Subject: New spraying drone, 40 litres

Hello,

We supply contractors who spray rice, orchards and hillside plots that a tractor can't reach. We want a battery-powered multirotor spraying drone with a 40 litre tank, and expect to build 30,000 a year. It sits in the middle of the market: cost matters, but a lost day in the season hurts our customers more.

It has to lift 40 kg of liquid and weigh no more than 52 kg itself, battery included. With a full tank it should hover and spray for 7 minutes on a charge. Our customers' chargers take 14-cell lithium packs, 52.2 V. We need at least 14 litres a minute, a drop size that can be set in flight, and a reading of what is left in the tank to within a litre.

Our landing mats are 3.5 m square, and the rotors must stay inside them. For the road, one person folds it without tools to 1.2 by 1.0 m and 1.05 m high at most. It must refuse to start if it isn't locked open. It lands on tracks that slope up to 10 degrees. The battery is changed without tools, and the tank comes off with its pumps without opening the electronics.

It works from 0 to 40 °C in dust, pesticide and liquid fertiliser, and is hosed down every evening, so IP56. It must see obstacles ahead and behind, also at dusk.

We assemble, paint and test ourselves. Around us are the usual suppliers of a drone maker: composites, sheet metal, machining, castings, forgings, plastics, rubber, tube work, circuit boards, wiring, motors and sensors.

Regards,
Product management, crop protection

## Design

**What 92 kg asks of the rotors**

52 kg of drone and 40 kg of liquid make 92 kg at take-off. With four corners, each lifts 92 × 9.81 / 4 = 226 N.

The 3.5 m mat decides the layout. Eight separate 1.37 m rotors in a ring would measure 5.0 m across. Four single rotors of 1.7 m would fit and take about a fifth less power, but each motor would then carry a whole corner, and one stopped motor would drop it. I choose four arms, each with two counter-rotating rotors of 1,372 mm. The rotor tips then span 3.09 by 2.80 m.

A disc of 1.48 m² needs 226^1.5 / √(2 × 1.2 × 1.48) = 1.8 kW in theory. Four corners at about 60% efficiency take 12 kW, and spraying adds 1.1 kW. Seven minutes at 13 kW is 1.5 kWh, so the 14-cell pack gets 30 Ah (1.57 kWh).

**Motors that stand on hollow axles**

Each rotor draws about 1.5 kW and gets some 1.3 kW at the shaft. At an estimated 1,700 rpm that is 1,300 / 178 = 7.3 N m. The bought 48 rpm/V outrunner gives 9 N m for long and 15 N m at peak, so no gearbox is needed. At the 102 kg reckoned below it must give 8.1 N m; its heat at 40 °C is to be tested. If one motor stops at that mass, its partner needs up to 1,700 × √(2 × 102 / 92) = 2,530 rpm and 16 N m, more than the motor's peak and the 2,500 rpm that the pack's voltage allows without load. A landing on seven motors with a full tank is thus not shown, and may need a stronger motor with more rpm per volt, and larger fuses. Two 6805 bearings carry the bell, and 113 N of thrust is little against their static rating of about 2.6 kN.

The axle stands still and is 25 mm outside and 19 mm inside. Under the rear rotors it carries the atomizer, with its hose and wires in the bore. A separate boom would have to reach past the rotor and fold as well.

**Blades that fold and must not flutter**

A blade of 0.33 kg with its centre of mass 275 mm out pulls with 0.33 × 262² × 0.275 = 6.2 kN at 2,500 rpm. A 10 mm shoulder screw, held in bell and clamp, takes this at 44 MPa in shear and about 220 MPa in bending between the two; such screws yield at about 1,100 MPa. The blade's nylon eye bears 6.2 kN / (23.8 × 14 mm²) = 19 MPa on average; its peak at the hole, with damp and creep, must still be worked out.

The blades are glass-filled nylon, up to 13.6 mm thick near the root, with the thickest point at a quarter of the chord to keep mass forward. That is too thick for one shot, so each is moulded over a spar of the same nylon, which leaves about 4 mm on each side.

**Arms that fold and lock without play**

Hover bends the hinge with 226 N × 0.742 m = 168 N m. The arm is a 50 × 2 mm carbon tube; across its screw holes the nominal stress is about 50 MPa. Two socket lugs 49 mm apart share the moment as 3.4 kN each. The front rotors lean 18 degrees against their hinges, which presses the arm on its stop and adds 226 × sin 18° × 742 / 38 / 2 = 0.7 kN to one lug. The 12 mm hinge bolt then sees 4.1 kN × 7.25 mm / 170 mm³ = 175 MPa, or 350 MPa in a pull-up at twice the lift.

A loose locking pin would be simpler, but 0.1 mm of play 38 mm from the hinge becomes 2 mm at the rotor. Instead a lever hooks a fixed pin and draws the socket against it, 4 degrees past centre, with two set screws to adjust it. A sprung pawl holds the lever, and a proximity sensor on each lock tells the flight controller that it is shut.

The side beams climb 9 degrees toward the tail, so that folded front and rear arms pass each other. Front arms fold first, into rubber-lipped jaws on the beams.

**A frame with a hole for the tank**

One casting round the tank would be over 700 mm long. Two die-cast aluminium boxes, joined by two extruded beams 20 × 60 mm, need smaller dies, and the boxes also house the electronics. Between the beams, 226 N × 0.694 m = 157 N m bends a box. Over 113 mm of height that is 1.4 kN in a wall of 218 mm² at a cable hole, or 6 MPa. The extrusion brings its own screw ports and cable way.

The landing hoops are bent from 28 × 1.5 mm aluminium tube, 456 mm apart.

**Weighing, pumping and breaking up the liquid**

The blow-moulded polyethylene tank rests on three 50 kg load cells. Pins with 1 mm of play keep it down without carrying weight.

Fixed nozzles tie drop size to flow. Two spinning discs leave it to motor speed. At 8 L/min each, an 80 mm disc at 12,000 rpm needs 0.133 kg/s × 1,257 rad/s × 0.040² = 0.27 N m; the motor gives 0.3 N m. Liquid fertiliser of 1.3 kg/L would take 0.35 N m, so for it the disc must turn slower or the motor grow. Each disc has its own pump, driven through a magnetic coupling, so the pumps need no shaft seal. Vane tips at 19 m/s give about 1.8 bar. The coupling holds 0.3 N m against the motor's 0.12 N m.

**What 30,000 a year asks of the shapes**

This volume pays for dies. Metal housings and hinge parts are die-cast A380 with draft, and only seats, lugs and bores are machined. Shells are ASA for sun and rain, brackets glass-filled nylon, and wet mouldings PP, mostly with glass, or polyethylene. Pod shells, side beams and landing hoops each serve both sides. Foam gaskets are die-cut.

Bought complete are the battery, two radar modules, stereo cameras, pilot's camera on its tilt motor, satellite antennas, lamps, valves and flow meter.

**Power forward, signals beside it**

The battery plugs into the rear board. The front controllers draw 4 × 29 = 116 A, carried by two AWG4 cables in one side beam; signals run in the other. Arm looms pass the hinge bolt and run inside the tube. The rear arms also carry a 10 mm hose. Slit rubber plugs close round each loom after it is laid.

Each motor feed has a slow 80 A fuse on its board. With only the fuse in the pack, a short could burn a lead or stop all eight motors in flight. At 48 rpm/V the motor's peak of 15 N m takes 15 × 48 / 9.55 = 75 A, which the fuse carries. In a short of about 1,500 A, the lead's 5.3 mm² of copper needs some 0.2 s to reach the 200 °C that silicone stands, and the fuse opens well before that.

**Building it and taking it apart**

Frame and beams come first, then landing gear, boards, tank and pumps, arms with motors and looms, nose, tail and battery. The battery slides down two guides onto its plug, and a sprung catch holds it. Two pins, one round plug and two hoses free the tank. The pumps measure 284 mm over both motors and pass between beams 288 mm apart, so they must be lifted straight.

**Against the brief**

- Liquid, 40 kg: the tank holds about 43 litres by its outline; lift at full load to be tested.
- Own mass, 52 kg: missed. I estimate 56 kg of parts and 2 kg of wire. The sixteen thick blades alone are 5.3 kg. Even weightless they would not save 6 kg, so I ask the buyer: would 62 kg do, with the larger pack below? If not, they must get carbon skins over foam, at a higher price, and other parts must become lighter too.
- Hover and spray, 7 minutes: missed. At 98 kg the power rises to about 14.3 kW, which gives 6.6 minutes on the whole charge. The hinge moment rises to 178 N m. The pack must grow to 40 Ah (2.09 kWh), about 4 kg more: at 102 kg, 15.1 kW for seven minutes takes 1.76 kWh and leaves 16% to land on. The hinge then bears 186 N m. The battery plug must be rated well above its present 300 A, since 15.1 kW / 52.2 V is 289 A and rises as the voltage sags. Tank and rear frame let the pack grow only in height, by about a third of its 305 mm; whether it then clears the folded blades and the hoses under it is to be checked.
- 52.2 V, 14-cell pack: met.
- Flow of 14 L/min: to be tested; pumps and discs are laid out for 16.
- Drop size set in flight: to be tested. The disc speed can be changed in flight, but the range of drops is open.
- Contents to within a litre: to be tested.
- Mat of 3.5 m: met, 3.09 by 2.80 m.
- Folded size: met, 1,050 by 850 by 915 mm of the 1,200 by 1,000 by 1,050 allowed, by hand.
- No start unless locked open: to be tested. Each lock has a sensor, and the flight controller's software, still to be written, must start no motor until all four report shut.
- Slope of 10 degrees: met. Even with the centre of gravity at 590 mm, it tips at arctan(228/590) = 21 degrees.
- Battery removal without tools: met; a button frees the catch, and the pack lifts out by its handle.
- Tank removal with its pumps: to be tested. No electronics are opened, but the pumps clear the beams by only 2 mm on each side.
- IP56: to be tested. Bays and radars have gaskets and the controllers are potted, but the motors are open and rely on varnish. Their bearings must be ordered sealed, which the parts list doesn't say yet.
- 0 to 40 °C: to be tested. The atomizer motors may reach about 100 °C.
- Obstacles ahead and behind, at dusk: radars at both ends and lamps in front; to be tested.
- Chemicals: to be tested with real mixtures.
- Price class: not costed.

Besides the landing on seven motors, two more weak spots remain. Blade flutter is estimated at 3,400 rpm and needs a whirl test. And in a short, the pack's own protection could cut off before the feed's fuse opens, which would still stop all eight motors; this needs a short-circuit test.

The model that follows still has the 30 Ah pack and its 300 A plug. The larger pack with its plug, the buyer's answer on the mass and the open tests hold up its release.

design.py (build123d, millimetres) builds the pieces and their assembly, and ends with product, the parts list, where each made piece names the folder of its shop programs. Its other words: bodies: what moves as one, the first standing still; joins: how the copies of a body hold; joints: a tree, each at 0 in the pose drawn; stops: copies that meet at the end of a range; springs: their two ends; order: each copy with the way it comes from, and how far; show: about six seconds of the product at work; bends: pressed aside as the other moves; carries: the load of its use; yearly: how many are made in a year; spec: the ratings, loads, sizes and flows of such a product; drives: what moves each axis; tools: tool points with their payload; balances: it walks, flies, swims or balances; harnesses: wires and cables with their ends, holds and runs, cut to length. Part 1 of 5:

FILE: design.py
"""Coaxial eight-rotor spraying drone with a 40 litre tank. The nose points to -y."""

import math
from collections import namedtuple
from contextlib import contextmanager

from build123d import *


def sin(degrees):
    return math.sin(math.radians(degrees))


def cos(degrees):
    return math.cos(math.radians(degrees))


def tan(degrees):
    return math.tan(math.radians(degrees))


def ring(radius, count, first=0):
    """Evenly spaced points on a circle."""
    return [(radius * cos(first + k * 360 / count), radius * sin(first + k * 360 / count)) for k in range(count)]


def mirrored(*points):
    """Each point, and its twin on the other side of x = 0."""
    return [(side * p[0], *p[1:]) for p in points for side in (1, -1)]


# ---- Sizes

LEAD_IN = 0.8  # chamfer at the mouths of sleeves and the ends of seats
SHUT_OFF = 3  # lean of the edges along which a mould's cavity shuts on its core
COVE = 1.2  # radius in the inside corners of mouldings, half their usual wall

# Cross frames: open boxes that face away from the tank
FRAME_HALF, FRAME_HIGH, FRAME_DEEP = 172, 58, 104  # half width and half height at the floor, depth
FRAME_WALL, FRAME_END_WALL, FRAME_FLOOR, FRAME_DRAFT = 2.6, 5.5, 3, 1.5
FRAME_PAD, FRAME_CORNER, FRAME_CORNER_WALL = 7, 108, 4  # thicker floor at the beams, thicker walls out at the legs and hinges
FRAME_RIB_X, FRAME_RIB_Y = 80, 53  # screw ribs for the board and the hoods
LEDGE_OUT, FENDER_X, FENDER_GAP = 22, 100, 3  # shelf of the front load cell, and two fins that stop the tank from swinging
BEAM_X, BEAM_WIDE, BEAM_HIGH, BEAM_SPAN, BEAM_SLOPE, BEAM_DROP = 154, 20, 60, 515, 9, 18
BEAM_WALL, BEAM_PORT, BEAM_VOID = 1.5, 23, 36
ARM_HOLE, ARM_HOLE_Y, TRUNK_HOLE, TRUNK_WIRE, TRUNK_CABLE = 30, 13, 14, 8.5, 6.4  # cable ways
TRUNK_WAYS = {"plus": (1, -10), "minus": (1, -26), "signals": (-1, -20)}  # side, and height in the frames
HOSE_HOLE_X, LEAD_HOLE_X, BELLY_HOLE, BELLY_HOLE_DEEP = 95, 25, 20, 58
LEAD_HOLE, LEAD_D, CELL_HOLES, LID_HOLES = 10, 3.6, [(140, 34), (-140, 34), (-110, 34)], mirrored((-64, 12))  # each thin lead has a grommet of its own
FOAM, FOAM_FITTED, NOSE_FOAM, NOSE_FOAM_FITTED = 3, 2, 8, 5.8  # closed-cell gaskets of the two bays, free and squeezed
LID_DEEP = 18
VENTS, VENT_HOLE, VENT_THICK = {"Nose vent": (29, 20), "Radar vent": (12.7, 5.5)}, 4, 0.3  # adhesive membranes: outside, breathing area
LOOM_D, LOOM_Z, HOSE_D, HOSE_Z, BUNG_X = 14, 5.5, 10, -8, -110  # seats in the arm's grommet and bung

End = namedtuple("End", "y z way lean tilt roll fold cradle jaw foot bar")
FRONT = End(y=-255, z=554, way=-1, lean=5, tilt=9, roll=18, fold=115, cradle=-48.6, jaw=(84.3, 63), foot=-342, bar=288)
REAR = End(y=260, z=FRONT.z + BEAM_SPAN * tan(BEAM_SLOPE), way=1, lean=-1.5, tilt=9.8, roll=1, fold=117, cradle=119, jaw=(71.8, 73.7), foot=366, bar=236)
CORNERS = {1: (FRONT, 1), 2: (FRONT, -1), 3: (REAR, -1), 4: (REAR, 1)}  # arm number: end of the frame, side in x

# Arm hinge and latch
ARM_LENGTH, ARM_SPREAD, TUBE_D, TUBE_WALL, TUBE_BORE = 742, 34, 50, 2, 50.2
ROOT_REACH, ROOT_BASE, ROOT_IN, ROOT_OUT = 46, 7, 29, 34.9
ROOT_IN_FROM, ROOT_OUT_FROM = -38, -14  # where the milled faces begin
ROOT_BOLTS = mirrored((24, 42.5), (24, -42.5))
PIVOT_D, BUSH_D, BUSH_FLANGE = 12, 14, 1  # ISO 7379 shoulder screw 12 x 70
SOCKET_IN, SOCKET_OUT, SOCKET_FACED, SOCKET_FLANGE, SOCKET_FLOOR, SOCKET_END = 21.5, 27.9, 46, 48, 53, 123
CATCH_Y, CATCH_D, LATCH_X, LATCH_OPEN, WAVE_GAP = -38, 8, 32, 28.8, 0.7
HOOK_HALF, HOOK_SCREW_Z, PAST_CENTRE, HEEL_X = 18, 12, 4, 2
SENSOR_Y, SENSOR_OUT, SENSOR_GAP, SENSOR_PITCH = -25, 3.7, 1, 1  # M8 x 1 barrel to IEC 60947-5-2
ROOT_DOWELS, DOWEL_D = [(0, 45), (0, -45)], 5
LEVER_HALF, LEVER_LAND = 11, -5  # the lever's tip, where the safety pawl holds it
COLLAR_X, COLLAR_LONG, COLLAR_R, COLLAR_SCREW_Z, COLLAR_EAR = 152, 30, 28.2, -33, 6.5
PAWL_AT, PAWL_WIDE, PAWL_OPEN, PAWL_TAB, PAWL_PIN = (-32.5, 8.5), 12, 20, 5.5, 3
PAWL_SPRING_Z, SPRING_D, SPRING_WIRE, SPRING_LONG, SPRING_FREE = 27, 5, 0.5, 14, 18.5  # one spring serves the pawls and the battery's catch
CRADLE_HOLES, CRADLE_TURN = 24, 16.5
BUMPER_D, BUMPER_LONG, BUMPER_AT = 8, 20, (10.5, 27.8)  # rubber lips that keep the folded arm in its jaw

# Pod and motor; the motor's heights count from its seat on the mount
POD_R, POD_BARREL, POD_HIGH, POD_MOUTH, POD_NECK, POD_WALL = 80, 44, 72, 58.5, -85, 2
MOUNT_FACE, MOUNT_HALF, MOUNT_FLANGE, MOUNT_FLOOR, MOUNT_END = 52, 30, -40, -44, -83
GUSSET_Y, GUSSET_FOOT, GUSSET_Z = 23.5, -31, 22  # side walls that carry the motor seats, and the window that they leave for the wires
SHELL_SCREWS = [(-46, 44), (-46, -44)]
STATOR_D, STATOR_BORE, STATOR_Z, STATOR_HIGH, SLOTS, POLES = 100, 70, 17, 33, 36, 40
MOTOR_SCREWS, LEAD_R, LEAD_Z = ring(26, 4, 45), 44, 5
AXLE_D, AXLE_BORE, AXLE_HEAD, AXLE_HEAD_HIGH, AXLE_PRESS = 25, 19, 28, 4, 0.04  # seat of bearing 6805
AXLE_TOP, STALK_AXLE_TOP, CLIP_Z, CLIP_D, CLIP_WIDE = 61, 136, 57.1, 23.9, 1.3  # DIN 471 groove
STALK_PIN_Z, STALK_PIN_SEAT = 122, 15.5  # the two screws that fix the stalk to its axle
BEARING_D, BEARING_SEAT, BEARING_WIDE, BEARING_Z = 37, 36.98, 7, (18, 50)  # bearing 6805 in an N7 seat
BELL_D, BELL_SPIGOT, BELL_Z, BELL_TOP, BELL_HUB, FAN_D = 109, 105, 55, 61, 44, 132
BOSS_TOP, CLAMP_Z, CLAMP_THICK, CLAMP_SCREW = 71, 87, 6, 27
BELL_WEB, SHOULDER_SEAT = 76, 68  # solid web round the hub; floor of the pilot holes of the blade screws
BLADE_SCREW = (25, 8, 13)  # ISO 7379 10 x 25: shoulder, thread, length of thread

# Blades: station from the pivot, leading edge, trailing edge, thickness
BLADE_PIVOT, BLADE_Z, EYE_D, EYE_HIGH, BLADE_PIN, BLADE_CONE, BLADE_FOLD = 36, 78.8, 34, 14, 10, 2, 108
BLADE_WASHER, SPRING_POCKET, SPRING_FITTED = 0.8, 1, 1.4  # a spring washer, 2 high when free, gives each blade its friction
UPPER_PITCH, LOWER_PITCH = 330, 381
BLADE = [(9, 13, -13, 12.6), (35, 16, -18, 13.6), (75, 23, -35, 13), (125, 30, -54, 12), (185, 32, -60, 11), (255, 31, -57, 9.6),
         (335, 28, -49, 8.2), (415, 24, -40, 6.7), (495, 20, -32, 5.2), (565, 16, -26, 4), (620, 12, -21, 3), (650, 3, -18, 2.2)]
BLADE_CREST = 0.25  # share of the chord at which a section is thickest: mass this far forward keeps the blade from fluttering
GATE_LAND, GATE_Y, GATE_WIDE = 1, 3, 4  # a flat on the back of the eye takes the gates of both shots, side by side
SPAR_PITCH, SPAR_EYE, SPAR_LONG = (UPPER_PITCH + LOWER_PITCH) / 2, 27, 465  # the first shot of a blade
SPAR_SHARE, SPAR_NOSE, SPAR_PLAY = 0.42, 3, 0.5  # its share of the thickness, its distance from the leading edge, its play in the mould
ROTOR_ANGLE = {1: (90, 179), 2: (44, 111), 3: (100, 80), 4: (90, 164)}  # upper and lower rotor, from the arm's direction
STOWED_ANGLE = {1: (230, 205), 2: (130, 155), 3: (205, 225), 4: (155, 135)}  # where the folded blades point while the arms swing
TUCKED_ANGLE = {1: (182, 194), 2: (178, 166), 3: (185, 186), 4: (175, 174)}  # once they are in: 850 x 1050 x 915

# Speed controller; its heights count outward from the arm's axis
ESC_X, ESC_LONG, ESC_WIDE, ESC_RIM, ESC_FLOOR, ESC_TOP, ESC_FINS = -134, 99, 58, 28.5, 46, 48.5, 58
ESC_EARS, ESC_EAR_HIGH = mirrored((30, 33.5), (30, -33.5)), 6
ESC_BOARD, ESC_BOARD_WIDE, PAD_THICK, PCB = (-45, 78), 50, 1, 1.6
ESC_NOSE = 13  # the housing reaches so far into the pod, with the capacitors
LENS_X = -39

# Landing gear
LEG_D, LEG_WALL, LEG_BEND, LEG_SPLAY, LEG_RAKE, TRACK = 28, 1.5, 60, 7.2, 13, 456
ARCH_HIGH, ARCH_RAMP, BAR_D, BAR_WALL = 98, 30, 18, 1.5
LEG_SUNK, SLEEVE_LONG, LEG_FLANGE, BAR_START = 9, 62, 6, 18
LEG_BOLTS = [(-17, 27), (-17, -25), (-40, 0)]

# Faceted shells: a point on each facet, then the azimuth and elevation of its normal; all are mirrored in x
SHELL_WALL, SHELL_R = 2.4, 8
NOSE_AT, NOSE_FRONT, NOSE_LEAN = (0, -360, 496), -140, 3
NOSE_BACK = FRONT.y - FRAME_DEEP - NOSE_FOAM_FITTED - NOSE_AT[1]  # where hood and belly press on the gasket
NOSE = [((0, NOSE_FRONT, 0), -90, NOSE_LEAN), ((181, 0, 0), -10, 1.5), ((179.4, 0, 0), 4, SHUT_OFF), ((0, -135, 114), -90, 76), ((0, 0, 144), -90, 87),
        ((178, 0, 120), -20, 42), ((178, 0, 126), 4, 42), ((0, 102, 120), 90, 5), ((0, 0, -40), 90, -90)]
PLINTH_TOP, RADAR_Y, EYE_X, EYE_Y, EYE_Z = 151, -25, 65, -106, 136
PLINTH = [((0, -97, EYE_Z), -90, 12), ((85, 0, EYE_Z), 0, 12), ((85, -20, EYE_Z), 35, 12), ((0, 48, EYE_Z), 90, 12), ((0, 0, PLINTH_TOP), 90, 90), ((0, 0, 90), 90, -90)]
EAR = [((198, -6, 0), -10, 3), ((0, -62, 0), -90, 3), ((0, -6, 0), 90, 3), ((196, -6, 30), -10, 60), ((0, 0, 50), 90, 90), ((0, 0, -30), 90, -90)]
BELLY_DEEP, BELLY_GATE_Y = 32, -24  # the gate lies on the underside, behind the gimbal
BELLY = [((0, NOSE_FRONT, 0), -90, -3), ((181, 0, 0), -10, -3), ((0, NOSE_FRONT, -9), -90, -50), ((181, 0, -8), -10, -45), ((0, NOSE_BACK, 0), 90, -2),
         ((0, 0, -BELLY_DEEP), 90, -90), ((0, 0, 30), 90, 90)]
BELLY_EAR = [((198, -6, 0), -10, -3), ((0, -62, 0), -90, -3), ((0, -6, 0), 90, -3), ((0, 0, -7), 90, -90), ((0, 0, 20), 90, 90)]
EAR_SCREWS = mirrored((185, -20), (181, -48))
COVER_DEEP, COVER_BOLTS, LAMP_X, LAMP_Y, LAMP_PITCH = 44, mirrored((134, 84)), 105, 58, 33
LAMP_BODY, LAMP_FLANGE, LAMP_EAR = 27, 4.2, 22  # a floodlight's height; its flange, which presses a gasket inside the cover; centre to screw
KNUCKLE_X, KNUCKLE_Y, KNUCKLE_Z, KNUCKLE_WIDE, KNUCKLE_PIN = 105, -147, -5, 30, 3  # the cover's hinges
SEAM_X, TAB_X, WINDOW = 83, 62, (126, 11, 97)  # the hood's seams; the cover's finger tabs; half width, foot and head of the opening behind it
COVER = [((0, 0, COVER_DEEP), 90, 90), ((149, 0, 0), 0, 6), ((0, 107, 0), 90, 25), ((0, 1, 0), -90, 28), ((149, 90, 0), 45, 14), ((149, 8, 0), -45, 24), ((0, 0, -20), 90, -90)]
GIMBAL_Y, GIMBAL_DROP, CHEEK_X, DOWN_EYES_Y, AERIAL_X, AERIAL_Y = -55, 48, 42, -96, 113, -45
TAIL_AT, TAIL_PANEL, GNSS_X, GNSS_Y, GNSS_Z = (0, 365, 650), 59, 166, 36, 72
TAIL_PLAN = [((200, 0, 0), 0), ((0, 92, 0), 90), ((200, 64, 0), 45), ((0, 0, 0), -90)]
TAIL = [*((p, a, 3) for p, a in TAIL_PLAN), ((0, 0, 66), 90, 90), ((198, 0, 44), 0, 40), ((0, 91, 28), 90, 48), ((0, 0, -30), 90, -90)]
TAIL_ROOF = [((172, 0, 47), 0, 20), ((0, -101, 47), -90, 10), ((0, 30, 47), 90, 10), ((0, 0, 63), 90, 90), ((0, 0, 30), 90, -90)]
TAIL_BELLY = [*((p, a, -3) for p, a in TAIL_PLAN), ((0, 0, -90), 90, -90), ((198, 0, -45), 0, -30), ((0, 91, -30), 90, -35), ((0, 0, 30), 90, 90)]
TAIL_CHIN = [((100, 0, -76), 0, -20), ((0, -26, -76), -90, -10), ((0, 30, -76), 90, -10), ((0, 0, -87), 90, -90), ((0, 0, -60), 90, 90)]
HOOD_SCREWS, CHIN_SCREW = (28, 78), 92  # from the frame's floor

# Radar
RADAR_D, RADAR_BASE, RADAR_HIGH, RADAR_SCREWS, RADAR_BOSS = 110, 27, 147, ring(42, 3, 30), 20
RADAR_DROP, RADAR_X = 78, 72
RADAR_GASKET = (104, 96)  # in a groove under each radar's base, outside its screws
HANGER_CUP, HANGER_WALL, HANGER_LEAD, HANGER_VENT = 28, 2.6, (0, 6), (0, -14)  # the cup over the rear radar's lead, with its grommet and vent

# Tank; its origin is the lowest point of the floor
TANK_AT, TANK_WALL, TANK_R, SHOULDER, TANK_TOP, TANK_FRONT, TANK_DRAFT = (0, -75, 276), 3.5, 14, 354, 514, -143, 1.2
GULLY_LEAN = 20
TANK_UPPER = [*(f for s in (1, -1) for f in (((212, 0, 0), s * TANK_DRAFT, 0), ((0, 0, TANK_TOP), s * 90, 90 - TANK_DRAFT), ((0, 0, SHOULDER), s * 90, TANK_DRAFT - 90),
                                             ((212, 0, 492), s * 2, 40), ((212, 0, 385), s * 2, -52))),
              ((0, -175, 0), -90, 0), ((0, 170, 0), 90, 0), ((0, -72, 512), -90, 60), ((0, 140, 511), 90, 45), ((212, -120, 0), -42, 0), ((212, 135, 0), 45, 0)]
TANK_LOWER = [*(f for s in (1, -1) for f in (((136, 0, 0), s * TANK_DRAFT, 0), ((0, 0, 0), s * 90, -86), ((136, 0, 28), s * 3, -55))),
              ((0, TANK_FRONT, 0), -90, 0), ((0, 163, 0), 90, 0), ((0, TANK_FRONT, 62), -90, -40), ((0, 163, 110), 90, -42), ((0, 0, 400), 90, 90)]
NECK_X, NECK_TILT, NECK_D, NECK_HIGH, NECK_PITCH, STUB_D, STUB_HIGH = 128, 7, 110, 44, 5, 104, 10
NECK_NOSE, NECK_THREAD, CAP_SKIRT, CAP_KNOB = 7, 15, 26, 22
NECK_GATE = STUB_D / 2 - TANK_WALL - 3  # radius at which a lug in the neck's bore takes the gate, clear of thread, seal and weld
SUMP_D, SUMP_LONG, SUMP_BORE, SUMP_PAD, FINE_PITCH = 40, 26.5, 24, 6, 2
SUMP_FACE, SUMP_SPIGOT, SUMP_GLAND, SUMP_SCREWS = 18, 30, 33.2, mirrored((16, 27), (16, -27))  # flange under the tank, for an O-ring 30 x 2
FLOAT_AT, FLOAT_SLOPE, FLOAT_HOLE = (0, TANK_FRONT + 28 * tan(40), 34), 40, 20
SEAL, SEAL_FITTED = 2, 1.6  # flat seals, free and squeezed
CELL_HIGH, CELL_BUTTON, CELL_SCREWS, CELL_Y, TANK_FOOT = 25, 55, (-7, 7), -68, 3  # load cells
FOOT_WIDE, TANK_PIN, TANK_PIN_Z, TANK_PIN_PLAY = 25, 6, 12.5, 1  # a pin through each side foot and its load cell keeps the tank down

# Pumps; their lengths count outward from the middle of the pump body
PUMP_DROP, CHAMBER_D, CHAMBER_FROM, CHAMBER_TO, PUMP_THREAD = 49, 48, 37, 62, 54
PUMP_TOP = PUMP_DROP - SUMP_FACE
RING_LEAD, RING_LEAD_ANGLE, CAN_PILOT, CAN_GLAND = 1.8, 18, 2.4, (1.6, 2.8)  # ISO 3601-2 seat of an O-ring 44 x 2: lead-in, the can's pilot, depth and width of its gland
OUTLET_X, OUTLET_Z, OUTLET_Y, METER_END, PUMP_MOTOR_Z, PUMP_END = 44, 15, 42, 88, 99, 142
SPACER_HIGH = PUMP_MOTOR_Z - CHAMBER_TO - 2.5
SPACER_FLAT = 24.8  # from the axis to a flat on the flange, which keeps the gate off the nut
BOWL_ROOF, INLET_BAR, SPINDLE_LONG, SPINDLE_COLLAR = 19, 34.5, 46.5, 27
IMPELLER_MAGNET, MAGNET_Z = (20, 10, 16), 1  # outside, bore, length; height over the impeller's disc
IMPELLER_BUSH, BUSH_THRUST, METER_RING_Y = 8, 1.5, 37.5  # carbon bush and its flange; O-rings of the flow meter

# Stalk and atomizer; the atomizer's heights count from the top of its housing
STALK_Z, STALK_OFFSET, STALK_DROP, STALK_HALF, STALK_WALL = -156, 52, 166, 16, 2.2
STALK_SCREWS = [(19, -12), (-19, -12), (-19, -135), (63, -116)]
CUP_D, CUP_DEEP, CHANNEL_X, DISC_D, DISC_Z = 58, 50, -23, 80, -63
DISC_EYE = CUP_D / 2  # radius of the opening that takes the liquid
DISC_SHAFT, DISC_FLATS = 6, 4  # the motor's shaft, and across the two flats that drive the disc
VALVE_INLET, VALVE_HIGH, VALVE_SPIGOT, ATOMIZER_D, ATOMIZER_LONG = -31, 42, 7, 35, 70

# Battery
BATTERY_AT, BATTERY_HALF, BATTERY_DEEP, BATTERY_HEAD, BATTERY_TOP = (0, 178, 430), 133, 150, 260, 305
CATCH_AT_BATTERY, CATCH_WIDE, CATCH_OPEN = (0, 80, 298), 30, 9  # pivot of its catch
KEEPER_DROP, KEEPER_OUT, CATCH_LEG, CATCH_SPRINGS = 42, 5, (-8, -4), mirrored((8, -20))  # from that pivot: the frame's ledge, the faces of the catch's leg, its springs
PLUG_WINDOW, PLUG_WINDOW_Y, PLUG_FLOAT = (64, 46), 10, 1.5
PLUG_SCREWS = mirrored((41, PLUG_WINDOW_Y + 20), (41, PLUG_WINDOW_Y - 20))

# Boards: width, height, screw holes; their heights count from the frame's floor
DISTRIBUTION_BOARD = (176, 114, mirrored((FRAME_RIB_X, FRAME_RIB_Y), (FRAME_RIB_X, -FRAME_RIB_Y)))
POWER_BOARD, POWER_BOARD_Z, HEAVY_PCB = (140, 100, mirrored((38, 45), (38, -45))), 12, 2.5
MODULE_BOARD, MODULE_X, MODULE_Y, MODULE_GAP = (60, 70, mirrored((25, -30), (20, 30))), 34, 8, 12
TERMINALS, TERMINAL_PITCH = {FRONT: (38, -37), REAR: (-54, -30)}, 20  # midway between the trunk's two terminals
GYRO_Y = 40  # the inertial unit on the front frame's floor
FLOOR_SEATS = mirrored((38, 0), (22, GYRO_Y))  # of the radio module and the inertial unit


# ---- Features that many pieces share. Those that take a mode work on the part that is being built.

CUT, KEEP = Mode.SUBTRACT, Mode.INTERSECT
UP, DOWN, OVER = (0, 0, 1), (0, 0, -1), Rot(180, 0, 0)
ALONG_X, ALONG_Y = Plane.YZ, Plane(origin=(0, 0, 0), x_dir=(1, 0, 0), z_dir=(0, 1, 0))
Bore = namedtuple("Bore", "place d depth kind pitch lead", defaults=["drill", None, 0])  # kind: drill, ream, tap (through) or blind (tapped); lead: chamfer
Thread = namedtuple("Thread", "place d pitch long male")  # its place is the mouth
PITCH = {3: 0.5, 4: 0.7, 5: 0.8, 6: 1, 8: 1.25, 10: 1.5}


def seat(origin, out=UP, x=None):
    """A place whose z points out of the work."""
    return Location(Plane(origin=origin, x_dir=x, z_dir=out))


def outline(points, r=0):
    """A polygon with rounded corners; a third number on a point is its own radius."""
    with BuildSketch() as sketch:
        Polygon(*[p[:2] for p in points], align=None)
        for p in points:
            if radius := p[2] if len(p) > 2 else r:
                fillet(sketch.vertices().sort_by_distance((*p[:2], 0))[0], radius)
    return sketch.sketch


def oblong(wide, high, r=0, at=((0, 0),)):
    with BuildSketch() as sketch:
        with Locations(*at):
            RectangleRounded(wide, high, r) if r else Rectangle(wide, high)
    return sketch.sketch


def spokes(inner, outer, wide, count, first=0, r=0):
    with BuildSketch() as sketch:
        with PolarLocations((inner + outer) / 2, count, first):
            RectangleRounded(outer - inner, wide, r) if r else Rectangle(outer - inner, wide)
    return sketch.sketch


def pad(sketch, start, stop, draft=0, on=Plane.XY, mode=Mode.ADD):
    """Extrudes a sketch from start to stop along the plane's normal; it narrows by draft on the way."""
    solids = []
    for face in sketch.faces():
        solid = Solid.extrude(Pos(0, 0, start) * face, (0, 0, stop - start))
        if draft:
            sides = [f for f in solid.faces() if abs(f.normal_at().Z) < 0.5]
            solid = solid.draft(sides, Plane((0, 0, start), z_dir=(0, 0, stop - start)), draft)
        solids.append(on * solid)
    return add(solids, mode=mode)


def posts(spots, d, start, stop, draft=0, on=Plane.XY, mode=Mode.ADD):
    """Round bosses or holes of diameter d at start; they narrow by draft toward stop."""
    high, solids = abs(stop - start), []
    for spot in spots:
        base = Plane((*spot, start), z_dir=(0, 0, stop - start))
        solids.append(on * (Solid.make_cone(d / 2, d / 2 - high * tan(draft), high, base) if draft else Solid.make_cylinder(d / 2, high, base)))
    return add(solids, mode=mode)


def post(d, start, stop, draft=0, on=Plane.XY, mode=Mode.ADD):
    return posts([(0, 0)], d, start, stop, draft, on, mode)


def turned(profile, r=0, on=Plane.XY, mode=Mode.ADD):
    """Revolves a profile of (radius, height) about the plane's normal."""
    return add(on * Solid.revolve(Plane.XZ * outline(profile, r).face(), 360, Axis.Z), mode=mode)


def sleeve(outer, inner, start, stop, on=Plane.XY, mode=Mode.ADD):
    return turned([(inner / 2, start), (outer / 2, start), (outer / 2, stop), (inner / 2, stop)], on=on, mode=mode)


def block(xs, ys, zs, mode=Mode.ADD):
    return add(Solid.make_box(*(abs(b - a) for a, b in (xs, ys, zs)), Plane((min(xs), min(ys), min(zs)))), mode=mode)


def drilled(bores):
    """Cuts machined holes. A blind thread has its core hole three pitches deeper."""
    tools = []
    for place, d, depth, kind, _, lead in bores:
        tools.append(place * Solid.make_cylinder(d / 2, depth + 1, Plane((0, 0, -depth))))
        if lead:
            tools.append(place * Solid.make_cone(d / 2 - 0.1, d / 2 + lead + 0.1, lead + 0.2, Plane((0, 0, -lead - 0.1))))
        if kind == "blind":
            tools.append(place * Solid.make_cylinder((d - PITCH[d]) / 2, 3 * PITCH[d] + 1, Plane((0, 0, -depth - 3 * PITCH[d]))))
    add(tools, mode=CUT)


def level_edges(part, z):
    """The edges where ribs and bosses stand on a part's flat face at this height."""
    face = part.faces().filter_by(Plane.XY).filter_by_position(Axis.Z, z - 0.01, z + 0.01).sort_by(lambda face: face.outer_wire().length)[-1]
    return part.edges().filter_by(lambda edge: all(abs((edge @ t).Z - z) < 0.01 for t in (0, 0.5, 1)) and edge not in face.outer_wire().edges())


def chased(threads):
    # The mouldings' threads are cut, not moulded
    for place, d, pitch, long, male in threads:
        sleeve(d, d - pitch, -long, 0, on=place) if male else post(d, 1, -long, on=place, mode=CUT)


def fork(plan, section):
    """Two lugs, above and below z = 0: their plan, and the upper one's section in x and z."""
    with BuildPart() as lugs:
        pad(outline(plan), 0, 100)
        pad(outline(section), -100, 100, on=Plane.XZ, mode=KEEP)
        mirror(about=Plane.XY)
    return lugs.part


def faceted(facets, r=SHELL_R, wall=0):
    """A convex body of flat facets blended by r; with a wall, the room inside it."""
    core = Solid.make_box(2000, 2000, 2000, Plane((-1000, -1000, -1000)))
    for (x, y, z), azimuth, elevation in facets:
        for side in (1,) if abs(azimuth) == 90 else (1, -1):
            normal = Vector(side * cos(elevation) * cos(azimuth), cos(elevation) * sin(azimuth), sin(elevation))
            core = core.split(Plane(Vector(side * x, y, z) - normal * r, z_dir=normal), Keep.BOTTOM)
    return core.offset_3d([], r - wall)


def skin(bodies, wall=0):
    """Several faceted bodies, each with its blend, as one; a third number on a body rounds its root."""
    with BuildPart() as whole:
        for facets, r, *root in bodies:
            add(faceted(facets, r, wall))
            if root:
                fillet(whole.edges(Select.NEW), root[0] + wall)
    return whole.part


# ---- Skeleton: the places of the frames, hinges, pods and legs


def point(place, at=(0, 0, 0)):
    return (place * Pos(*at)).position


def heading(place, along=UP):
    return point(place, along) - place.position


def frame_place(end):
    """z points out of the open box, y up."""
    return seat((0, end.y, end.z), (0, end.way, 0), (-end.way, 0, 0))


def frame_wall(x, deep, top=1):
    """A place on the outside of a frame's upper or lower wall."""
    return seat((x, top * (FRAME_HIGH + deep * tan(FRAME_DRAFT)), deep), (0, top * cos(FRAME_DRAFT), -sin(FRAME_DRAFT)), (1, 0, 0))


def root_place(end, side):
    """On the hinge axis z; x points away from the frame, y to the side that the arm folds to."""
    out = Vector(side * cos(end.lean) * cos(FRAME_DRAFT), -end.way * sin(FRAME_DRAFT), -sin(end.lean) * cos(FRAME_DRAFT))
    foot = Vector(side * (FRAME_HALF + FRAME_DEEP / 2 * tan(FRAME_DRAFT) / cos(end.lean)), end.y + end.way * FRAME_DEEP / 2, end.z)
    axis = Vector(0, sin(end.tilt), cos(end.tilt))
    return seat(foot + out * ROOT_REACH, (axis - out * axis.dot(out)) * (-side * end.way), out)


def upright(end, side):
    """Two of the four hinges lie upside down; this turns their z up again."""
    return Location() if side != end.way else OVER


def arm_place(end, side):
    return root_place(end, side) * Rot(0, 0, -ARM_SPREAD)


def pod_place(end, side):
    return arm_place(end, side) * Pos(ARM_LENGTH, 0, 0) * Rot(-side * end.way * end.roll, 0, 0) * upright(end, side)


def beam_place(side):
    return Pos(side * BEAM_X, (FRONT.y + REAR.y) / 2, (FRONT.z + REAR.z) / 2 - BEAM_DROP) * Rot(BEAM_SLOPE, 0, 0)


def beam_port(end, up):
    """The mouth of a screw port, in the beam's own coordinates."""
    return seat((0, end.way * BEAM_SPAN / 2 / cos(BEAM_SLOPE) + up * BEAM_PORT * tan(BEAM_SLOPE), up * BEAM_PORT), (0, end.way, 0))


def cradle_place(end, side):
    """x points outward, y toward the folded arm."""
    return beam_place(side) * Pos(side * BEAM_WIDE / 2, end.cradle, 0) * Rot(-CRADLE_TURN, 0, 0) * seat((0, 0, 0), (0, -side * end.way, 0), (side, 0, 0))


def beam_height(y):
    return FRONT.z - BEAM_DROP + (y - FRONT.y) * tan(BEAM_SLOPE)


def guide_place(side):
    return seat((side * (BEAM_X - BEAM_WIDE / 2), BATTERY_AT[1], beam_height(BATTERY_AT[1])), (-side, 0, 0), (0, -side, 0))


def cell_place(side):
    """Under the fixed end of a load cell, x toward its button: one on each beam, and (side 0) one on the front frame."""
    if side:
        shoulder = TANK_AT[2] + SHOULDER + (CELL_Y - TANK_AT[1]) * tan(TANK_DRAFT)
        return Pos(side * BEAM_X, CELL_Y, shoulder) * Rot(TANK_DRAFT, 0, 90) * Pos(0, 0, -CELL_HIGH - TANK_FOOT)
    button = FRONT.y + LEDGE_OUT - TANK_AT[1]
    return Pos(-CELL_BUTTON, FRONT.y + LEDGE_OUT, TANK_AT[2] + SHOULDER - button * tan(TANK_DRAFT)) * Rot(-TANK_DRAFT, 0, 0) * Pos(0, 0, -CELL_HIGH - TANK_FOOT)


def hoop_place(side):
    """The hoop lies in its own y-z plane; z = 0 is the middle of the tube at the feet."""
    return Pos(side * TRACK / 2, 0, LEG_D / 2) * Rot(0, -side * LEG_SPLAY, 0)


def leg_axis(end, side):
    """From the foot's bend up the leg."""
    start = (0, end.foot + end.way * LEG_BEND * cos(LEG_RAKE), LEG_BEND * (1 + sin(LEG_RAKE)))
    return Axis(point(hoop_place(side), start), heading(hoop_place(side), (0, -end.way * sin(LEG_RAKE), cos(LEG_RAKE))))


def leg_seat(end, side):
    """Where the leg's axis meets the underside of the frame; z points down, x outward."""
    under = Plane(frame_place(end) * frame_wall(0, 0, -1))
    return seat(under.intersect(leg_axis(end, side)), under.z_dir, (side, 0, 0))


def leg_place(end, side):
    """At the leg's seat; z runs down the leg, x outward."""
    return seat(leg_seat(end, side).position, -leg_axis(end, side).direction, heading(hoop_place(side), (side, 0, 0)))


def leg_bolts(end, side):
    return [leg_seat(end, side) * Pos(x, -side * end.way * y, 0) for x, y in LEG_BOLTS]


def tee_place(end, side):
    """Where a crossbar meets a leg; z runs up the leg, x inward."""
    axis, inward = leg_axis(end, side), Vector(-side, 0, 0)
    return seat(Plane.XY.offset(end.bar).intersect(axis), axis.direction, inward - axis.direction * inward.dot(axis.direction))


def within(place, other):
    """The other place in the coordinates of the first."""
    return place.inverse() * other


BAR_RISE = math.degrees(math.asin(sin(LEG_SPLAY) * cos(LEG_RAKE)))
BAR_SEAT = seat((0, 0, 0), (cos(BAR_RISE), 0, sin(BAR_RISE)), (0, 1, 0))  # the crossbar's axis in its tee
COVER_SEAT = Pos(0, NOSE_FRONT, 0) * Rot(90 - NOSE_LEAN, 0, 0)
COVER_PLACE = COVER_SEAT * Pos(0, 0, FOAM_FITTED)
KNUCKLES = [seat((side * KNUCKLE_X, KNUCKLE_Y, KNUCKLE_Z), (side, 0, 0)) for side in (1, -1)]
CATCH_PIVOT = Pos(*BATTERY_AT) * Pos(*CATCH_AT_BATTERY) * Location(ALONG_X)
NECK_SEAT = Pos(NECK_X, 0, TANK_TOP) * Rot(0, NECK_TILT, 0)
FLOAT_SEAT = seat(FLOAT_AT, (0, -cos(FLOAT_SLOPE), -sin(FLOAT_SLOPE)), (1, 0, 0))
ESC_SEAT = Pos(ESC_X, 0, 0) * Location(ALONG_Y)


# ---- Frame. A blank_ function gives a piece as it leaves its die, and a bores_ function the holes that are drilled in it.


def frame_section(end, wall=0, end_wall=0, r=7):
    half, high = FRAME_HALF - end_wall / cos(end.lean), FRAME_HIGH - wall
    lean = high * tan(end.lean)
    return outline([(half - lean, -high), (half + lean, high), (-half - lean, high), (lean - half, -high)], r)


def beam_screws(end):
    return [within(frame_place(end), beam_place(side) * beam_port(end, up) * Pos(0, 0, FRAME_PAD + 2)) for side in (1, -1) for up in (1, -1)]


def blank_frame(end):
    with BuildPart() as part:
        pad(frame_section(end), 0, FRAME_DEEP, -FRAME_DRAFT)
        with BuildPart(mode=CUT):
            pad(frame_section(end, FRAME_CORNER_WALL, FRAME_END_WALL, 2.5), 0, FRAME_DEEP + 1, -FRAME_DRAFT)
            pad(oblong(2 * FRAME_CORNER, 2 * (FRAME_HIGH - FRAME_WALL), 2.5), 0, FRAME_DEEP + 1, -FRAME_DRAFT)
            split(bisect_by=Plane.XY.offset(FRAME_FLOOR))
        with BuildPart():  # screw ribs and floor ribs
            for top in (1, -1):
                pad(oblong(6.6, 16, 3, mirrored((FRAME_RIB_X, top * (FRAME_RIB_Y + 4.5)))), FRAME_DEEP, 1, -0.6)
            pad(oblong(3, 130, 0, mirrored((FRAME_RIB_X, 0), (124, 0))), 1, 9, 3)
            pad(oblong(40, 80, 4, mirrored((BEAM_X + 4, -24))), 1, FRAME_PAD, 5)
            pad(frame_section(end, 1, 1), 0, FRAME_DEEP, -FRAME_DRAFT, mode=KEEP)
        for screw in beam_screws(end):
            post(11, 0, -4.4, -14, on=screw)
        if end is FRONT:
            shelf = within(frame_place(end), cell_place(0))
            top = shelf.position.Y - shelf.position.Z * tan(TANK_DRAFT)
            pad(oblong(34, 7, 1.5, [(-CELL_BUTTON, top - 3.5)]), 0, -LEDGE_OUT - 10, TANK_DRAFT)
            posts(FLOOR_SEATS, 7, 10, 1, -2)
            pad(oblong(5, 30, 2, mirrored((FENDER_X, -40))), 0, FRONT.y - TANK_AT[1] - TANK_FRONT + FENDER_GAP, 1.5)
        else:
            posts(POWER_BOARD[2], 7, POWER_BOARD_Z, 1, -2)
            pad(oblong(*PLUG_WINDOW, 3, [(0, PLUG_WINDOW_Y)]), -1, FRAME_FLOOR + 1, -4, mode=CUT)
            pad(oblong(CATCH_WIDE + 4, 5, 1, [(0, CATCH_PIVOT.position.Z - KEEPER_DROP - REAR.z + 2.5)]), 0, -KEEPER_OUT, 1.5)
    return part.part


def trunk_hole(end, way):
    """Inside a frame, where a way through a side beam opens."""
    side, y = TRUNK_WAYS[way]
    return Pos(-end.way * side * BEAM_X, y, FRAME_PAD)


LEAD_HOLES = {FRONT: [Pos(*spot) * OVER for spot in CELL_HOLES], REAR: [frame_wall(-LEAD_HOLE_X, BELLY_HOLE_DEEP, -1)]}  # load cells; rear radar


def bores_frame(end):
    here, bores = frame_place(end), [Bore(screw, 6.6, 12) for screw in beam_screws(end)]
    bores += [Bore(trunk_hole(end, way) * Pos(0, 0, -FRAME_PAD) * OVER, TRUNK_HOLE, FRAME_PAD) for way in TRUNK_WAYS]
    bores += [Bore(hole, LEAD_HOLE, 5) for hole in LEAD_HOLES[end]]
    for side in (1, -1):
        foot = within(here, root_place(end, side)) * Pos(-ROOT_REACH, 0, 0) * Location(ALONG_X)
        bores += [Bore(foot * Pos(*spot), 6.6, 7) for spot in ROOT_BOLTS]
        bores += [Bore(foot * Pos(ARM_HOLE_Y, 0), ARM_HOLE, 7), Bore(foot * Pos(SENSOR_Y, 0), 8.5, 7)]
        bores += [Bore(foot * Pos(*spot), DOWEL_D + 0.1, 7) for spot in ROOT_DOWELS]
        bores += [Bore(within(here, bolt), 6.6, 5) for bolt in leg_bolts(end, side)]
        bores += [Bore(frame_wall(side * FRAME_RIB_X, deep), 4, 12, "tap") for deep in HOOD_SCREWS]
        if end is REAR:
            bores += [Bore(frame_wall(side * FRAME_RIB_X, CHIN_SCREW, -1), 4, 12, "tap"), Bore(frame_wall(side * HOSE_HOLE_X, BELLY_HOLE_DEEP, -1), BELLY_HOLE, 4)]
    bores += [Bore(Pos(*spot, FRAME_DEEP), 3, 7.5, "blind") for spot in DISTRIBUTION_BOARD[2]]  # for that board, or the tail's lid
    if end is FRONT:
        bores += [Bore(Pos(*spot, 10), 3, 10, "tap") for spot in FLOOR_SEATS]
        bores += [Bore(within(here, cell_place(0)) * Pos(x, 0), 4, 7, "tap") for x in CELL_SCREWS]
    else:
        bores += [Bore(Pos(*spot, POWER_BOARD_Z), 3, POWER_BOARD_Z, "tap") for spot in POWER_BOARD[2]]
        bores += [Bore(frame_wall(LEAD_HOLE_X, BELLY_HOLE_DEEP, -1), BELLY_HOLE + 0.5, 4)]  # tank socket
        bores += [Bore(Pos(*spot) * OVER, 4.5, FRAME_FLOOR) for spot in PLUG_SCREWS]
    return bores


def make_frame(end):
    with BuildPart() as part:
        add(blank_frame(end))
        drilled(bores_frame(end))
    return part.part


def frame_rim(out=0):
    """The outline of the rear frame's rim, or one so much further out."""
    grown = FRAME_DEEP * tan(FRAME_DRAFT) + out
    return frame_section(REAR, -grown, -grown, 7 + grown)


def make_tail_lid():
    # A dished lid that shuts the power board's bay; four feet set its gasket's squeeze
    holes = DISTRIBUTION_BOARD[2]
    with BuildPart() as part:
        pad(frame_rim(0.5), 0, 2.4, 1)
        pad(oblong(2 * FRAME_HALF - 6, 2 * FRAME_RIB_Y - 8, 8), 0, LID_DEEP, 3)
        fillet(part.edges().group_by(Axis.Z)[-1], 4)
        fillet(level_edges(part, 2.4), COVE)
        with BuildPart(mode=CUT) as dish:
            pad(oblong(2 * FRAME_HALF - 10.8, 2 * FRAME_RIB_Y - 12.8, 5.6), 0, LID_DEEP - 2.4, 3)
            fillet(dish.edges().group_by(Axis.Z)[-1], 1.6)
        fillet(level_edges(part, 0), 3)
        posts(holes, 6.4, 0, -FOAM_FITTED, 1)
        posts(holes, 3.4, -FOAM_FITTED, 2.4, -1, mode=CUT)
        posts(LID_HOLES, LEAD_HOLE, LID_DEEP, LID_DEEP - 3, -1, mode=CUT)
    return part.part


def make_gasket(shape, thick=FOAM):
    with BuildPart() as part:
        pad(shape, 0, thick)
    return part.part


def lid_gasket():
    return frame_rim() - frame_rim(-4.2)


def plug_gasket():
    wide, high = PLUG_WINDOW
    return oblong(wide + 10, high + 10, 7) - oblong(wide + 1, high + 1, 3)


def nose_gasket():
    """On the front frame's rim, and out to the edges of the nose hood."""
    half, high = FRAME_HALF, FRAME_HIGH
    outer = [(half + 8, -high - 8, 6), (half + 1.6, high + 1.5, 2), (half - 16, high + 8)]
    return outline(outer + [(-p[0], *p[1:]) for p in reversed(outer)]) - oblong(2 * half - 16, 2 * high - 1, 6)


def beam_section():
    """A box section with a cable way in the middle and a screw port above and below it."""
    with BuildSketch() as sketch:
        RectangleRounded(BEAM_WIDE, BEAM_HIGH, 2)
        RectangleRounded(BEAM_WIDE - 2 * BEAM_WALL, BEAM_VOID, 3, mode=CUT)
        with Locations((0, BEAM_PORT), (0, -BEAM_PORT)):
            Circle((6 - PITCH[6]) / 2, mode=CUT)
    return sketch.sketch


def cradle_screws(end, side):
    return [cradle_place(end, side) * Pos(0, y, 0) * Location(ALONG_X) for y in (CRADLE_HOLES, -CRADLE_HOLES)]


GUIDE_SCREWS = [(0, up * BEAM_PORT / cos(BEAM_SLOPE)) for up in (1, -1)]


def pad_height(x):
    """From a side load cell down to its beam."""
    return (point(within(beam_place(1), cell_place(1)), (x, 0, 0)).Z - BEAM_HIGH / 2) / cos(BEAM_SLOPE - TANK_DRAFT)


def bores_side_beam():
    """The cross holes go right through, so one beam serves both sides."""
    here = beam_place(1)
    bores = [Bore(beam_port(end, up), 6, 24, "blind") for end in (FRONT, REAR) for up in (1, -1)]
    bores += [Bore(within(here, screw), 4.5, BEAM_WIDE) for end in (FRONT, REAR) for screw in cradle_screws(end, 1)]
    bores += [Bore(within(here, guide_place(1) * Pos(*spot)), 4, BEAM_WIDE, "tap") for spot in GUIDE_SCREWS]
    return bores + [Bore(within(here, cell_place(1) * Pos(x, 0, -pad_height(x))), 4, 13, "tap") for x in CELL_SCREWS]


def make_side_beam():
    with BuildPart() as part:
        pad(beam_section(), -BEAM_SPAN, BEAM_SPAN, on=ALONG_Y)
        for end in (FRONT, REAR):
            split(bisect_by=Plane(beam_port(end, 0).position, z_dir=(0, -end.way * cos(BEAM_SLOPE), end.way * sin(BEAM_SLOPE))))
        drilled(bores_side_beam())
    return part.part


CATCH_AT = (CATCH_Y * sin(ARM_SPREAD), CATCH_Y * cos(ARM_SPREAD))


def blank_hinge_root():
    inside = ROOT_BASE - ROOT_REACH
    with BuildPart() as part:
        pad(oblong(92, 104, 14), -ROOT_REACH, inside, 2, on=ALONG_X)
        add(fork([(inside, -43), (-14, -42, 9), (20, -13, 18), (20, 15, 18), (inside, 41)],
                 [(inside, ROOT_IN - 1.3), (21, ROOT_IN - 0.3), (21, ROOT_OUT + 0.3), (inside, ROOT_OUT + 1)]))
        posts([(ARM_HOLE_Y, 0)], ARM_HOLE + 8, inside, -ROOT_REACH, 4, on=ALONG_X, mode=CUT)
    return part.part


def bores_hinge_root():
    back = seat((-ROOT_REACH, 0, 0), (-1, 0, 0), (0, 1, 0))
    return [*(Bore(back * Pos(*spot), 6.6, ROOT_BASE) for spot in ROOT_BOLTS), *(Bore(back * Pos(*spot), DOWEL_D - 0.03, ROOT_BASE, "ream") for spot in ROOT_DOWELS),
            Bore(back * Pos(SENSOR_Y, 0), 8, ROOT_BASE, "tap", SENSOR_PITCH), Bore(Pos(0, 0, ROOT_OUT), PIVOT_D, 2 * ROOT_OUT, "ream", lead=0.5),
            Bore(Pos(*CATCH_AT, ROOT_OUT + 1), CATCH_D - 0.04, 2 * ROOT_OUT + 2, "ream")]


def make_hinge_root():
    with BuildPart() as part:
        add(blank_hinge_root())
        block((ROOT_IN_FROM, 30), (-60, 60), (-ROOT_IN, ROOT_IN), CUT)
        for up in (1, -1):
            block((ROOT_OUT_FROM, 30), (-60, 60), (up * ROOT_OUT, up * 50), CUT)
        drilled(bores_hinge_root())
    return part.part


def tube_sleeve(floor, mouth):
    """The cast sleeve that takes an end of the arm tube, along x, with a screw rib above and below."""
    post(TUBE_D + 7, mouth, floor, -0.75, on=ALONG_X)
    pad(oblong(11, TUBE_D + 12, 1.5), mouth, floor, -0.75, on=ALONG_X)
    post(TUBE_BORE - 0.6, mouth, floor, 1.2, on=ALONG_X, mode=CUT)
    post(TUBE_BORE + 2 * LEAD_IN, mouth, mouth + math.copysign(2, floor - mouth), 45, on=ALONG_X, mode=CUT)


def tube_screws(mouth, back):
    """The two screws that pin the tube in a sleeve."""
    return [turn * Pos(mouth + back, 0, TUBE_D / 2 + 6 + (abs(back) + 4) * tan(0.75)) for turn in (Location(), OVER)]


SOCKET_SCREWS, MOUNT_SCREWS = tube_screws(SOCKET_END, -30), tube_screws(MOUNT_END, 16)


def blank_arm_socket():
    heel, side = HEEL_X, CATCH_Y - 8
    with BuildPart() as part:
        flange = [(31, 33, 9), (-24, 33, 4), (-30, 29.5), (side, 29.5), (side, 19.5), (-31, 19.5)]
        pad(outline(flange + [(p[0], -p[1], *p[2:]) for p in reversed(flange)], 1), SOCKET_FLANGE, SOCKET_FLOOR, 2.5, on=ALONG_X)
        add(fork([(SOCKET_FLANGE, 27), (-17, 13, 14), (-17, -14, 14), (heel, -21, 3), (heel, side + 1.8, 2), (SOCKET_FLANGE, side + 1)],
                 [(-18, SOCKET_IN - 0.3), (SOCKET_FLANGE, SOCKET_IN - 1.3), (SOCKET_FLANGE, SOCKET_OUT + 1.1), (-18, SOCKET_OUT + 0.3)]))
        posts([(-0.05, CATCH_Y)], CATCH_D + 0.1, -40, 40, mode=CUT)  # the heels bed on the catch pin
        tube_sleeve(SOCKET_FLOOR, SOCKET_END)
        post(39, SOCKET_FLOOR, SOCKET_FLANGE, 4, on=ALONG_X, mode=CUT)
    return part.part


def bores_arm_socket():
    return [Bore(Pos(0, 0, SOCKET_OUT), BUSH_D, 2 * SOCKET_OUT, "ream", lead=0.5), Bore(Pos(LATCH_X, CATCH_Y, SOCKET_OUT), 6.1, 2 * SOCKET_OUT, "ream"),
            *(Bore(screw, 5, 8, "tap") for screw in SOCKET_SCREWS)]


def make_arm_socket():
    with BuildPart() as part:
        add(blank_arm_socket())
        block((-30, SOCKET_FACED), (-60, 60), (-SOCKET_IN, SOCKET_IN), CUT)
        for up in (1, -1):
            block((-30, SOCKET_FACED), (-60, 60), (up * SOCKET_OUT, up * 50), CUT)
        post(TUBE_BORE, SOCKET_FLOOR, SOCKET_END, on=ALONG_X, mode=CUT)
        drilled(bores_arm_socket())
    return part.part


def sensor_flag():
    """The nose on the back of the hook: with the latch shut its flat stands square before the lock sensor."""
    face = Pos(-LATCH_X, -CATCH_Y, 0) * Rot(0, 0, ARM_SPREAD) * Pos(ROOT_BASE - ROOT_REACH + SENSOR_OUT + SENSOR_GAP, SENSOR_Y, 0)
    return outline([tuple(point(face, corner))[:2] for corner in ((0, -5), (4, -7), (10, 3), (7, 5), (0, 5))], 0.8)

def blank_latch_lever():
    """About its pivot. The hook reaches round the catch pin from inside, the toe lies on the arm tube, and the tip goes under the safety pawl."""
    hook, toe, land = -LATCH_X - CATCH_D / 2 - 0.5, -CATCH_Y - TUBE_D / 2, LEVER_LAND
    shape = outline([(hook, -6, 1), (hook, 4.3, 3), (-24, 4.3, 5), (-8, -3.5, 6), (60, -3.5, 20), (92, 1, 10), (105, land, 5), (135, land, 1),
                     (135, land + 2.6, 1), (126, land + 4, 5), (106, land + 4, 3), (102, 2, 2), (102, toe, 1), (96, toe, 1), (93, 5.6, 3), (60, 1, 20), (8, 3.5, 5), (-5, 4, 5),
                     (-22, 11.3, 8), (hook - 7.5, 13, 2), (hook - 7.5, -6, 3)])
    with BuildPart() as part:
        for up, hub in ((1, SOCKET_IN - WAVE_GAP), (-1, SOCKET_IN)):
            pad(shape, 0, up * HOOK_HALF, 1.2)
            pad(sensor_flag(), 0, up * 4.2, 1.2)
            pad(outline([(14, up * (HOOK_HALF + 1)), (70, up * LEVER_HALF), (140, up * LEVER_HALF), (140, up * (HOOK_HALF + 1))]), -20, 20, on=Plane.XZ, mode=CUT)
            post(12, 0, up * hub, 1.5)
            post(4.8, 0, up * hub, -1.2, mode=CUT)
            posts([(hook - 3.5, 8.6)], 2.4, 0, up * HOOK_HALF, -1.5, mode=CUT)
    return part.part


# Two hardened set screws in the hook bear on the catch pin, a little past centre; they take the play out of the hinge
HOOK_SCREWS = [Pos(-LATCH_X, 0, z) * Rot(0, 0, 180 + PAST_CENTRE) * Location(ALONG_X) * Pos(0, 0, CATCH_D / 2 + 8) for z in (HOOK_SCREW_Z, -HOOK_SCREW_Z)]


def bores_latch_lever():
    return [Bore(Pos(0, 0, SOCKET_IN - WAVE_GAP), 6.1, 2 * SOCKET_IN, "ream"), *(Bore(screw, 5, 8, "tap") for screw in HOOK_SCREWS)]


def make_latch_lever():
    with BuildPart() as part:
        add(blank_latch_lever())
        drilled(bores_latch_lever())
    return part.part


def collar_cores():
    """The two halves of the lock collar's bore and slit, each with the way that it opens."""
    cores = []
    for way in (1, -1):
        with BuildPart() as core:
            post(TUBE_D, 0, way * 50, -0.5, on=ALONG_X)
            pad(oblong(2, 24, 0, [(0, COLLAR_SCREW_Z)]), 0, way * 50, -0.5, on=ALONG_X)
        cores.append((core.part, (way, 0, 0)))
    return cores


CUP_FLOOR = PAWL_AT[0] + PAWL_TAB + SPRING_LONG


def cup_relief():
    """What is cored away behind the floor of the spring's cup."""
    with BuildPart() as part:
        pad(outline([(CUP_FLOOR + 2, 32), (CUP_FLOOR + 2, COLLAR_R + 0.8), (1, COLLAR_R + 0.1), (1, 33)]), -7, 7, on=ALONG_X)
        pad(outline([(-5, CUP_FLOOR + 2), (5, CUP_FLOOR + 2), (6, 1), (-6, 1)]), 0, 40, mode=KEEP)
    return part.part


def blank_lock_collar():
    """A slit clamp on the arm tube, with two lugs for the safety pawl and a cup for its spring. The cup's rim stops the pawl when it is pressed."""
    half, (y, z), cup = COLLAR_LONG / 2, PAWL_AT, SPRING_D + 4.4
    rim = y + PAWL_TAB / cos(PAWL_OPEN) + (PAWL_SPRING_Z + cup / 2 - z) * tan(PAWL_OPEN)
    with BuildPart() as part:
        turned([(0, -half - 0.5), (COLLAR_R, -half, 1), (COLLAR_R, half, 1), (0, half + 0.5)], on=ALONG_X * Rot(0, 0, -90))
        for way in (1, -1):
            pad(oblong(16, 16, 5, [(0, COLLAR_SCREW_Z + 2)]), 0, way * COLLAR_EAR, 1, on=Plane.XZ)
            posts([(0, COLLAR_SCREW_Z)], 4.5, 0, way * COLLAR_EAR, -1, on=Plane.XZ, mode=CUT)
        pad(oblong(3.4, 9, 1, mirrored((PAWL_WIDE / 2 + 2, z))), 4 - y, 22, -0.6, on=Plane.XZ)
        posts([(0, PAWL_SPRING_Z)], cup, -rim, 0, -0.6, on=Plane.XZ)
        add(cup_relief(), mode=CUT)
        posts([(0, PAWL_SPRING_Z)], SPRING_D + 1.2, -CUP_FLOOR, -rim, -3, on=Plane.XZ, mode=CUT)
        add([core for core, _ in collar_cores()], mode=CUT)
    return part.part


PAWL_SEAT = Pos(0, *PAWL_AT) * Location(ALONG_X)  # in the collar; z is the pivot


def bores_lock_collar():
    return [Bore(PAWL_SEAT * Pos(0, 0, PAWL_WIDE / 2 + 4), PAWL_PIN - 0.1, PAWL_WIDE + 8)]


def make_lock_collar():
    with BuildPart() as part:
        add(blank_lock_collar())
        drilled(bores_lock_collar())
    return part.part


def make_safety_pawl():
    """About its pivot. The closing lever lifts the ramp, and the barb drops 3 over its tip; a thumb on the tab frees it. The heel rests on the collar."""
    (y, z), tab = PAWL_AT, PAWL_TAB
    barb, edge, heel = CATCH_Y + LEVER_LAND - y - 0.3, LEVER_HALF - z, -COLLAR_R - y
    shape = outline([(heel, -z - 1.5), (heel, 1.5 - z), (3.5, 0), (3.5, 6), (tab, 12), (tab, 28), (tab - 4, 28, 1.5), (tab - 3.5, 13, 4), (-3, edge + 4.5, 4),
                     (barb - 6, edge + 4.5, 2), (barb - 6.5, edge + 1), (barb - 1.3, edge - 3), (barb, edge - 3, 0.3), (barb, edge + 0.4, 0.3), (-3.5, edge + 0.4),
                     (-3.5, -2, 3), (1, -z - 1.5)], 0.6)
    with BuildPart() as part:
        for way in (1, -1):
            pad(shape, 0, way * PAWL_WIDE / 2, 0.6)
            post(PAWL_PIN + 0.2, 0, way * PAWL_WIDE / 2, -0.5, mode=CUT)
            posts([(0, 5.2)], 2.6, way, way * PAWL_WIDE / 2, -1, mode=CUT)
        posts([(PAWL_SPRING_Z - z, 0)], SPRING_D - 1.4, tab - 0.5, tab + 2, 12, on=ALONG_X)
    return part.part


def bumper_spots(end):
    return [(end.jaw[0] + BUMPER_AT[0], end.jaw[1] + side * BUMPER_AT[1]) for side in (1, -1)]


def blank_arm_cradle(end):
    """A ribbed bracket with an open jaw for the folded arm."""
    (x, y), jaw = end.jaw, TUBE_D / 2 + 0.5
    lip = [(6, jaw + 10, 2), (18, jaw + 10, 1.5), (18, jaw + 4, 1.5), (0, jaw, 0)]
    shape = outline([(0, -32, 1), (4.5, -32, 1), (4.5, -17, 2), (20, -14, 8), (x - 8, y - jaw - 4, 4), *((x + u, y - v, r) for u, v, r in lip),
                     (x - jaw, y - jaw, jaw - 0.2), (x - jaw, y + jaw, jaw - 0.2), *((x + u, y + v, r) for u, v, r in reversed(lip)), (x, y + jaw + 4),
                     (x - jaw - 4, y + jaw + 4, jaw + 3.8), (x - jaw - 4, y - 6.5, 20), (x - jaw - 1.3, y - 12.5, 2), (18, 17, 5), (4.5, 17, 2), (4.5, 32, 1), (0, 32, 1)])
    pocket = outline([(2.8, -14.2), (19, -11.2), (x - 10, y - 28), (x - 20, y - 21), (x - 24.6, y - 14.4), (19, 14.2), (2.8, 14.2)], 1.5)
    with BuildPart() as part:
        for up in (1, -1):
            pad(shape, 0, up * 11, 0.6)
            with BuildPart(mode=CUT) as hollow:
                pad(pocket, up * 1.6, up * 12, -1)
                fillet(hollow.faces().sort_by(Axis((0, 0, 0), (0, 0, up)))[0].edges(), COVE)
            posts([(x + 2.4, y - jaw - 4.3)], 3, 0, up * 11, -1, mode=CUT)
            posts(bumper_spots(end), BUMPER_D + 0.04, 0, up * 11, -0.6, mode=CUT)
    return part.part


def bores_arm_cradle():
    return [Bore(seat((0, y, 0), (-1, 0, 0)), 4.5, 5) for y in (CRADLE_HOLES, -CRADLE_HOLES)]


def make_arm_cradle(end):
    with BuildPart() as part:
        add(blank_arm_cradle(end))
        drilled(bores_arm_cradle())
    return part.part


def make_loom_seal(d, long, flange=0):
    # A rubber plug that grips an arm's loom and hose. It is slit, to go on once they are laid, and its seat presses the slit shut
    with BuildPart() as part:
        post(d + 0.8, 0, long, 0.6)
        chamfer(part.edges().group_by(Axis.Z)[-1], LEAD_IN)
        if flange:
            sleeve(d + 2 * flange, d - 2, -1.5, 0)
        for z, bore in ((LOOM_Z, LOOM_D), (HOSE_Z, HOSE_D)):
            posts([(0, z)], bore - 0.5, 0, long, -0.6, mode=CUT)
        pad(oblong(0.8, d, 0, [(0, HOSE_Z + d / 2)]), -1.5, long, -0.6, mode=CUT)
    return part.part


def make_cell_pad():
    # A wedge that levels a load cell on the sloping beam
    high, wedge = pad_height(0), BEAM_SLOPE - TANK_DRAFT
    with BuildPart() as part:
        pad(oblong(27, 13, 5), 0, -high - 5, 2)
        split(bisect_by=Plane((0, 0, -high), z_dir=(-sin(wedge), 0, cos(wedge))))
        pad(oblong(CELL_SCREWS[1] - CELL_SCREWS[0] + 5, 5, 2.4), 0, -high - 5, -2, mode=CUT)
    return part.part


def make_battery_catch():
    """About its pivot, x to the rear, y up. The barb snaps under the rear frame's ledge; pressing the ribbed button frees it. The heel rests on the battery."""
    (back, face), low = CATCH_LEG, -KEEPER_DROP - 0.4
    ribs = [corner for x in range(24, 8, -4) for corner in ((x, 9, 0), (x - 1, 10, 0), (x - 2, 9, 0))]
    shape = outline([(back, low - 13), (face, low - 13), (1.2, low - 2), (1.2, low, 0.3), (face, low, 0.4), (face, -8, 3), (3.7, -3, 3), (3.7, 5.5, 2), (27, 5.5), (27, 9), *ribs,
                     (-16, 9), (-16, 5.5), (-3.7, 5.5, 2), (-3.7, -1), (back, -5, 3)], 0.8)
    with BuildPart() as part:
        for way in (1, -1):
            pad(shape, 0, way * CATCH_WIDE / 2, 0.5)
            post(PAWL_PIN + 0.2, 0, way * CATCH_WIDE / 2, -0.5, mode=CUT)
            posts([(0, 5.2), (face, low - 4)], 2.8, way, way * CATCH_WIDE / 2, -0.5, mode=CUT)
    return part.part


def make_battery_guide():
    top = BATTERY_AT[2] + BATTERY_HEAD - beam_height(BATTERY_AT[1])
    with BuildPart() as part:
        pad(oblong(70, top + 40, 2, [(0, top / 2 - 20)]), 0, 3, 1)
        pad(oblong(2.6, top + 36, 1, mirrored((32, top / 2 - 20))), 3, 10.4, 1)
        for side in (1, -1):  # the groove for the battery's rail opens into a funnel
            rib = [(15.7, -38), (18.3, -38), (18.3, top - 24), (25, top - 2), (22.4, top - 2), (15.7, top - 24)]
            pad(outline([(side * x, y) for x, y in rib[::side]], 0.8), 3, 10.4, 1)
        fillet(level_edges(part, 3), 1.5)
        posts(GUIDE_SCREWS, 4.5, 0, 3, -1, mode=CUT)
    return part.part


# ---- Landing gear


def leg_length(end):
    return (leg_seat(end, 1).position - leg_axis(end, 1).position).length - LEG_SUNK


def hoop_moves():
    """From the top of the front leg to the top of the rear one: each straight, and the bend after it."""
    ramp = (ARCH_HIGH - 2 * LEG_BEND * (1 - cos(ARCH_RAMP))) / sin(ARCH_RAMP)
    middle = REAR.foot - FRONT.foot - 2 * ramp * cos(ARCH_RAMP) - 4 * LEG_BEND * sin(ARCH_RAMP)
    foot = 90 + LEG_RAKE + ARCH_RAMP
    return [(leg_length(FRONT), foot), (ramp, -ARCH_RAMP), (middle, -ARCH_RAMP), (ramp, foot), (leg_length(REAR), 0)]
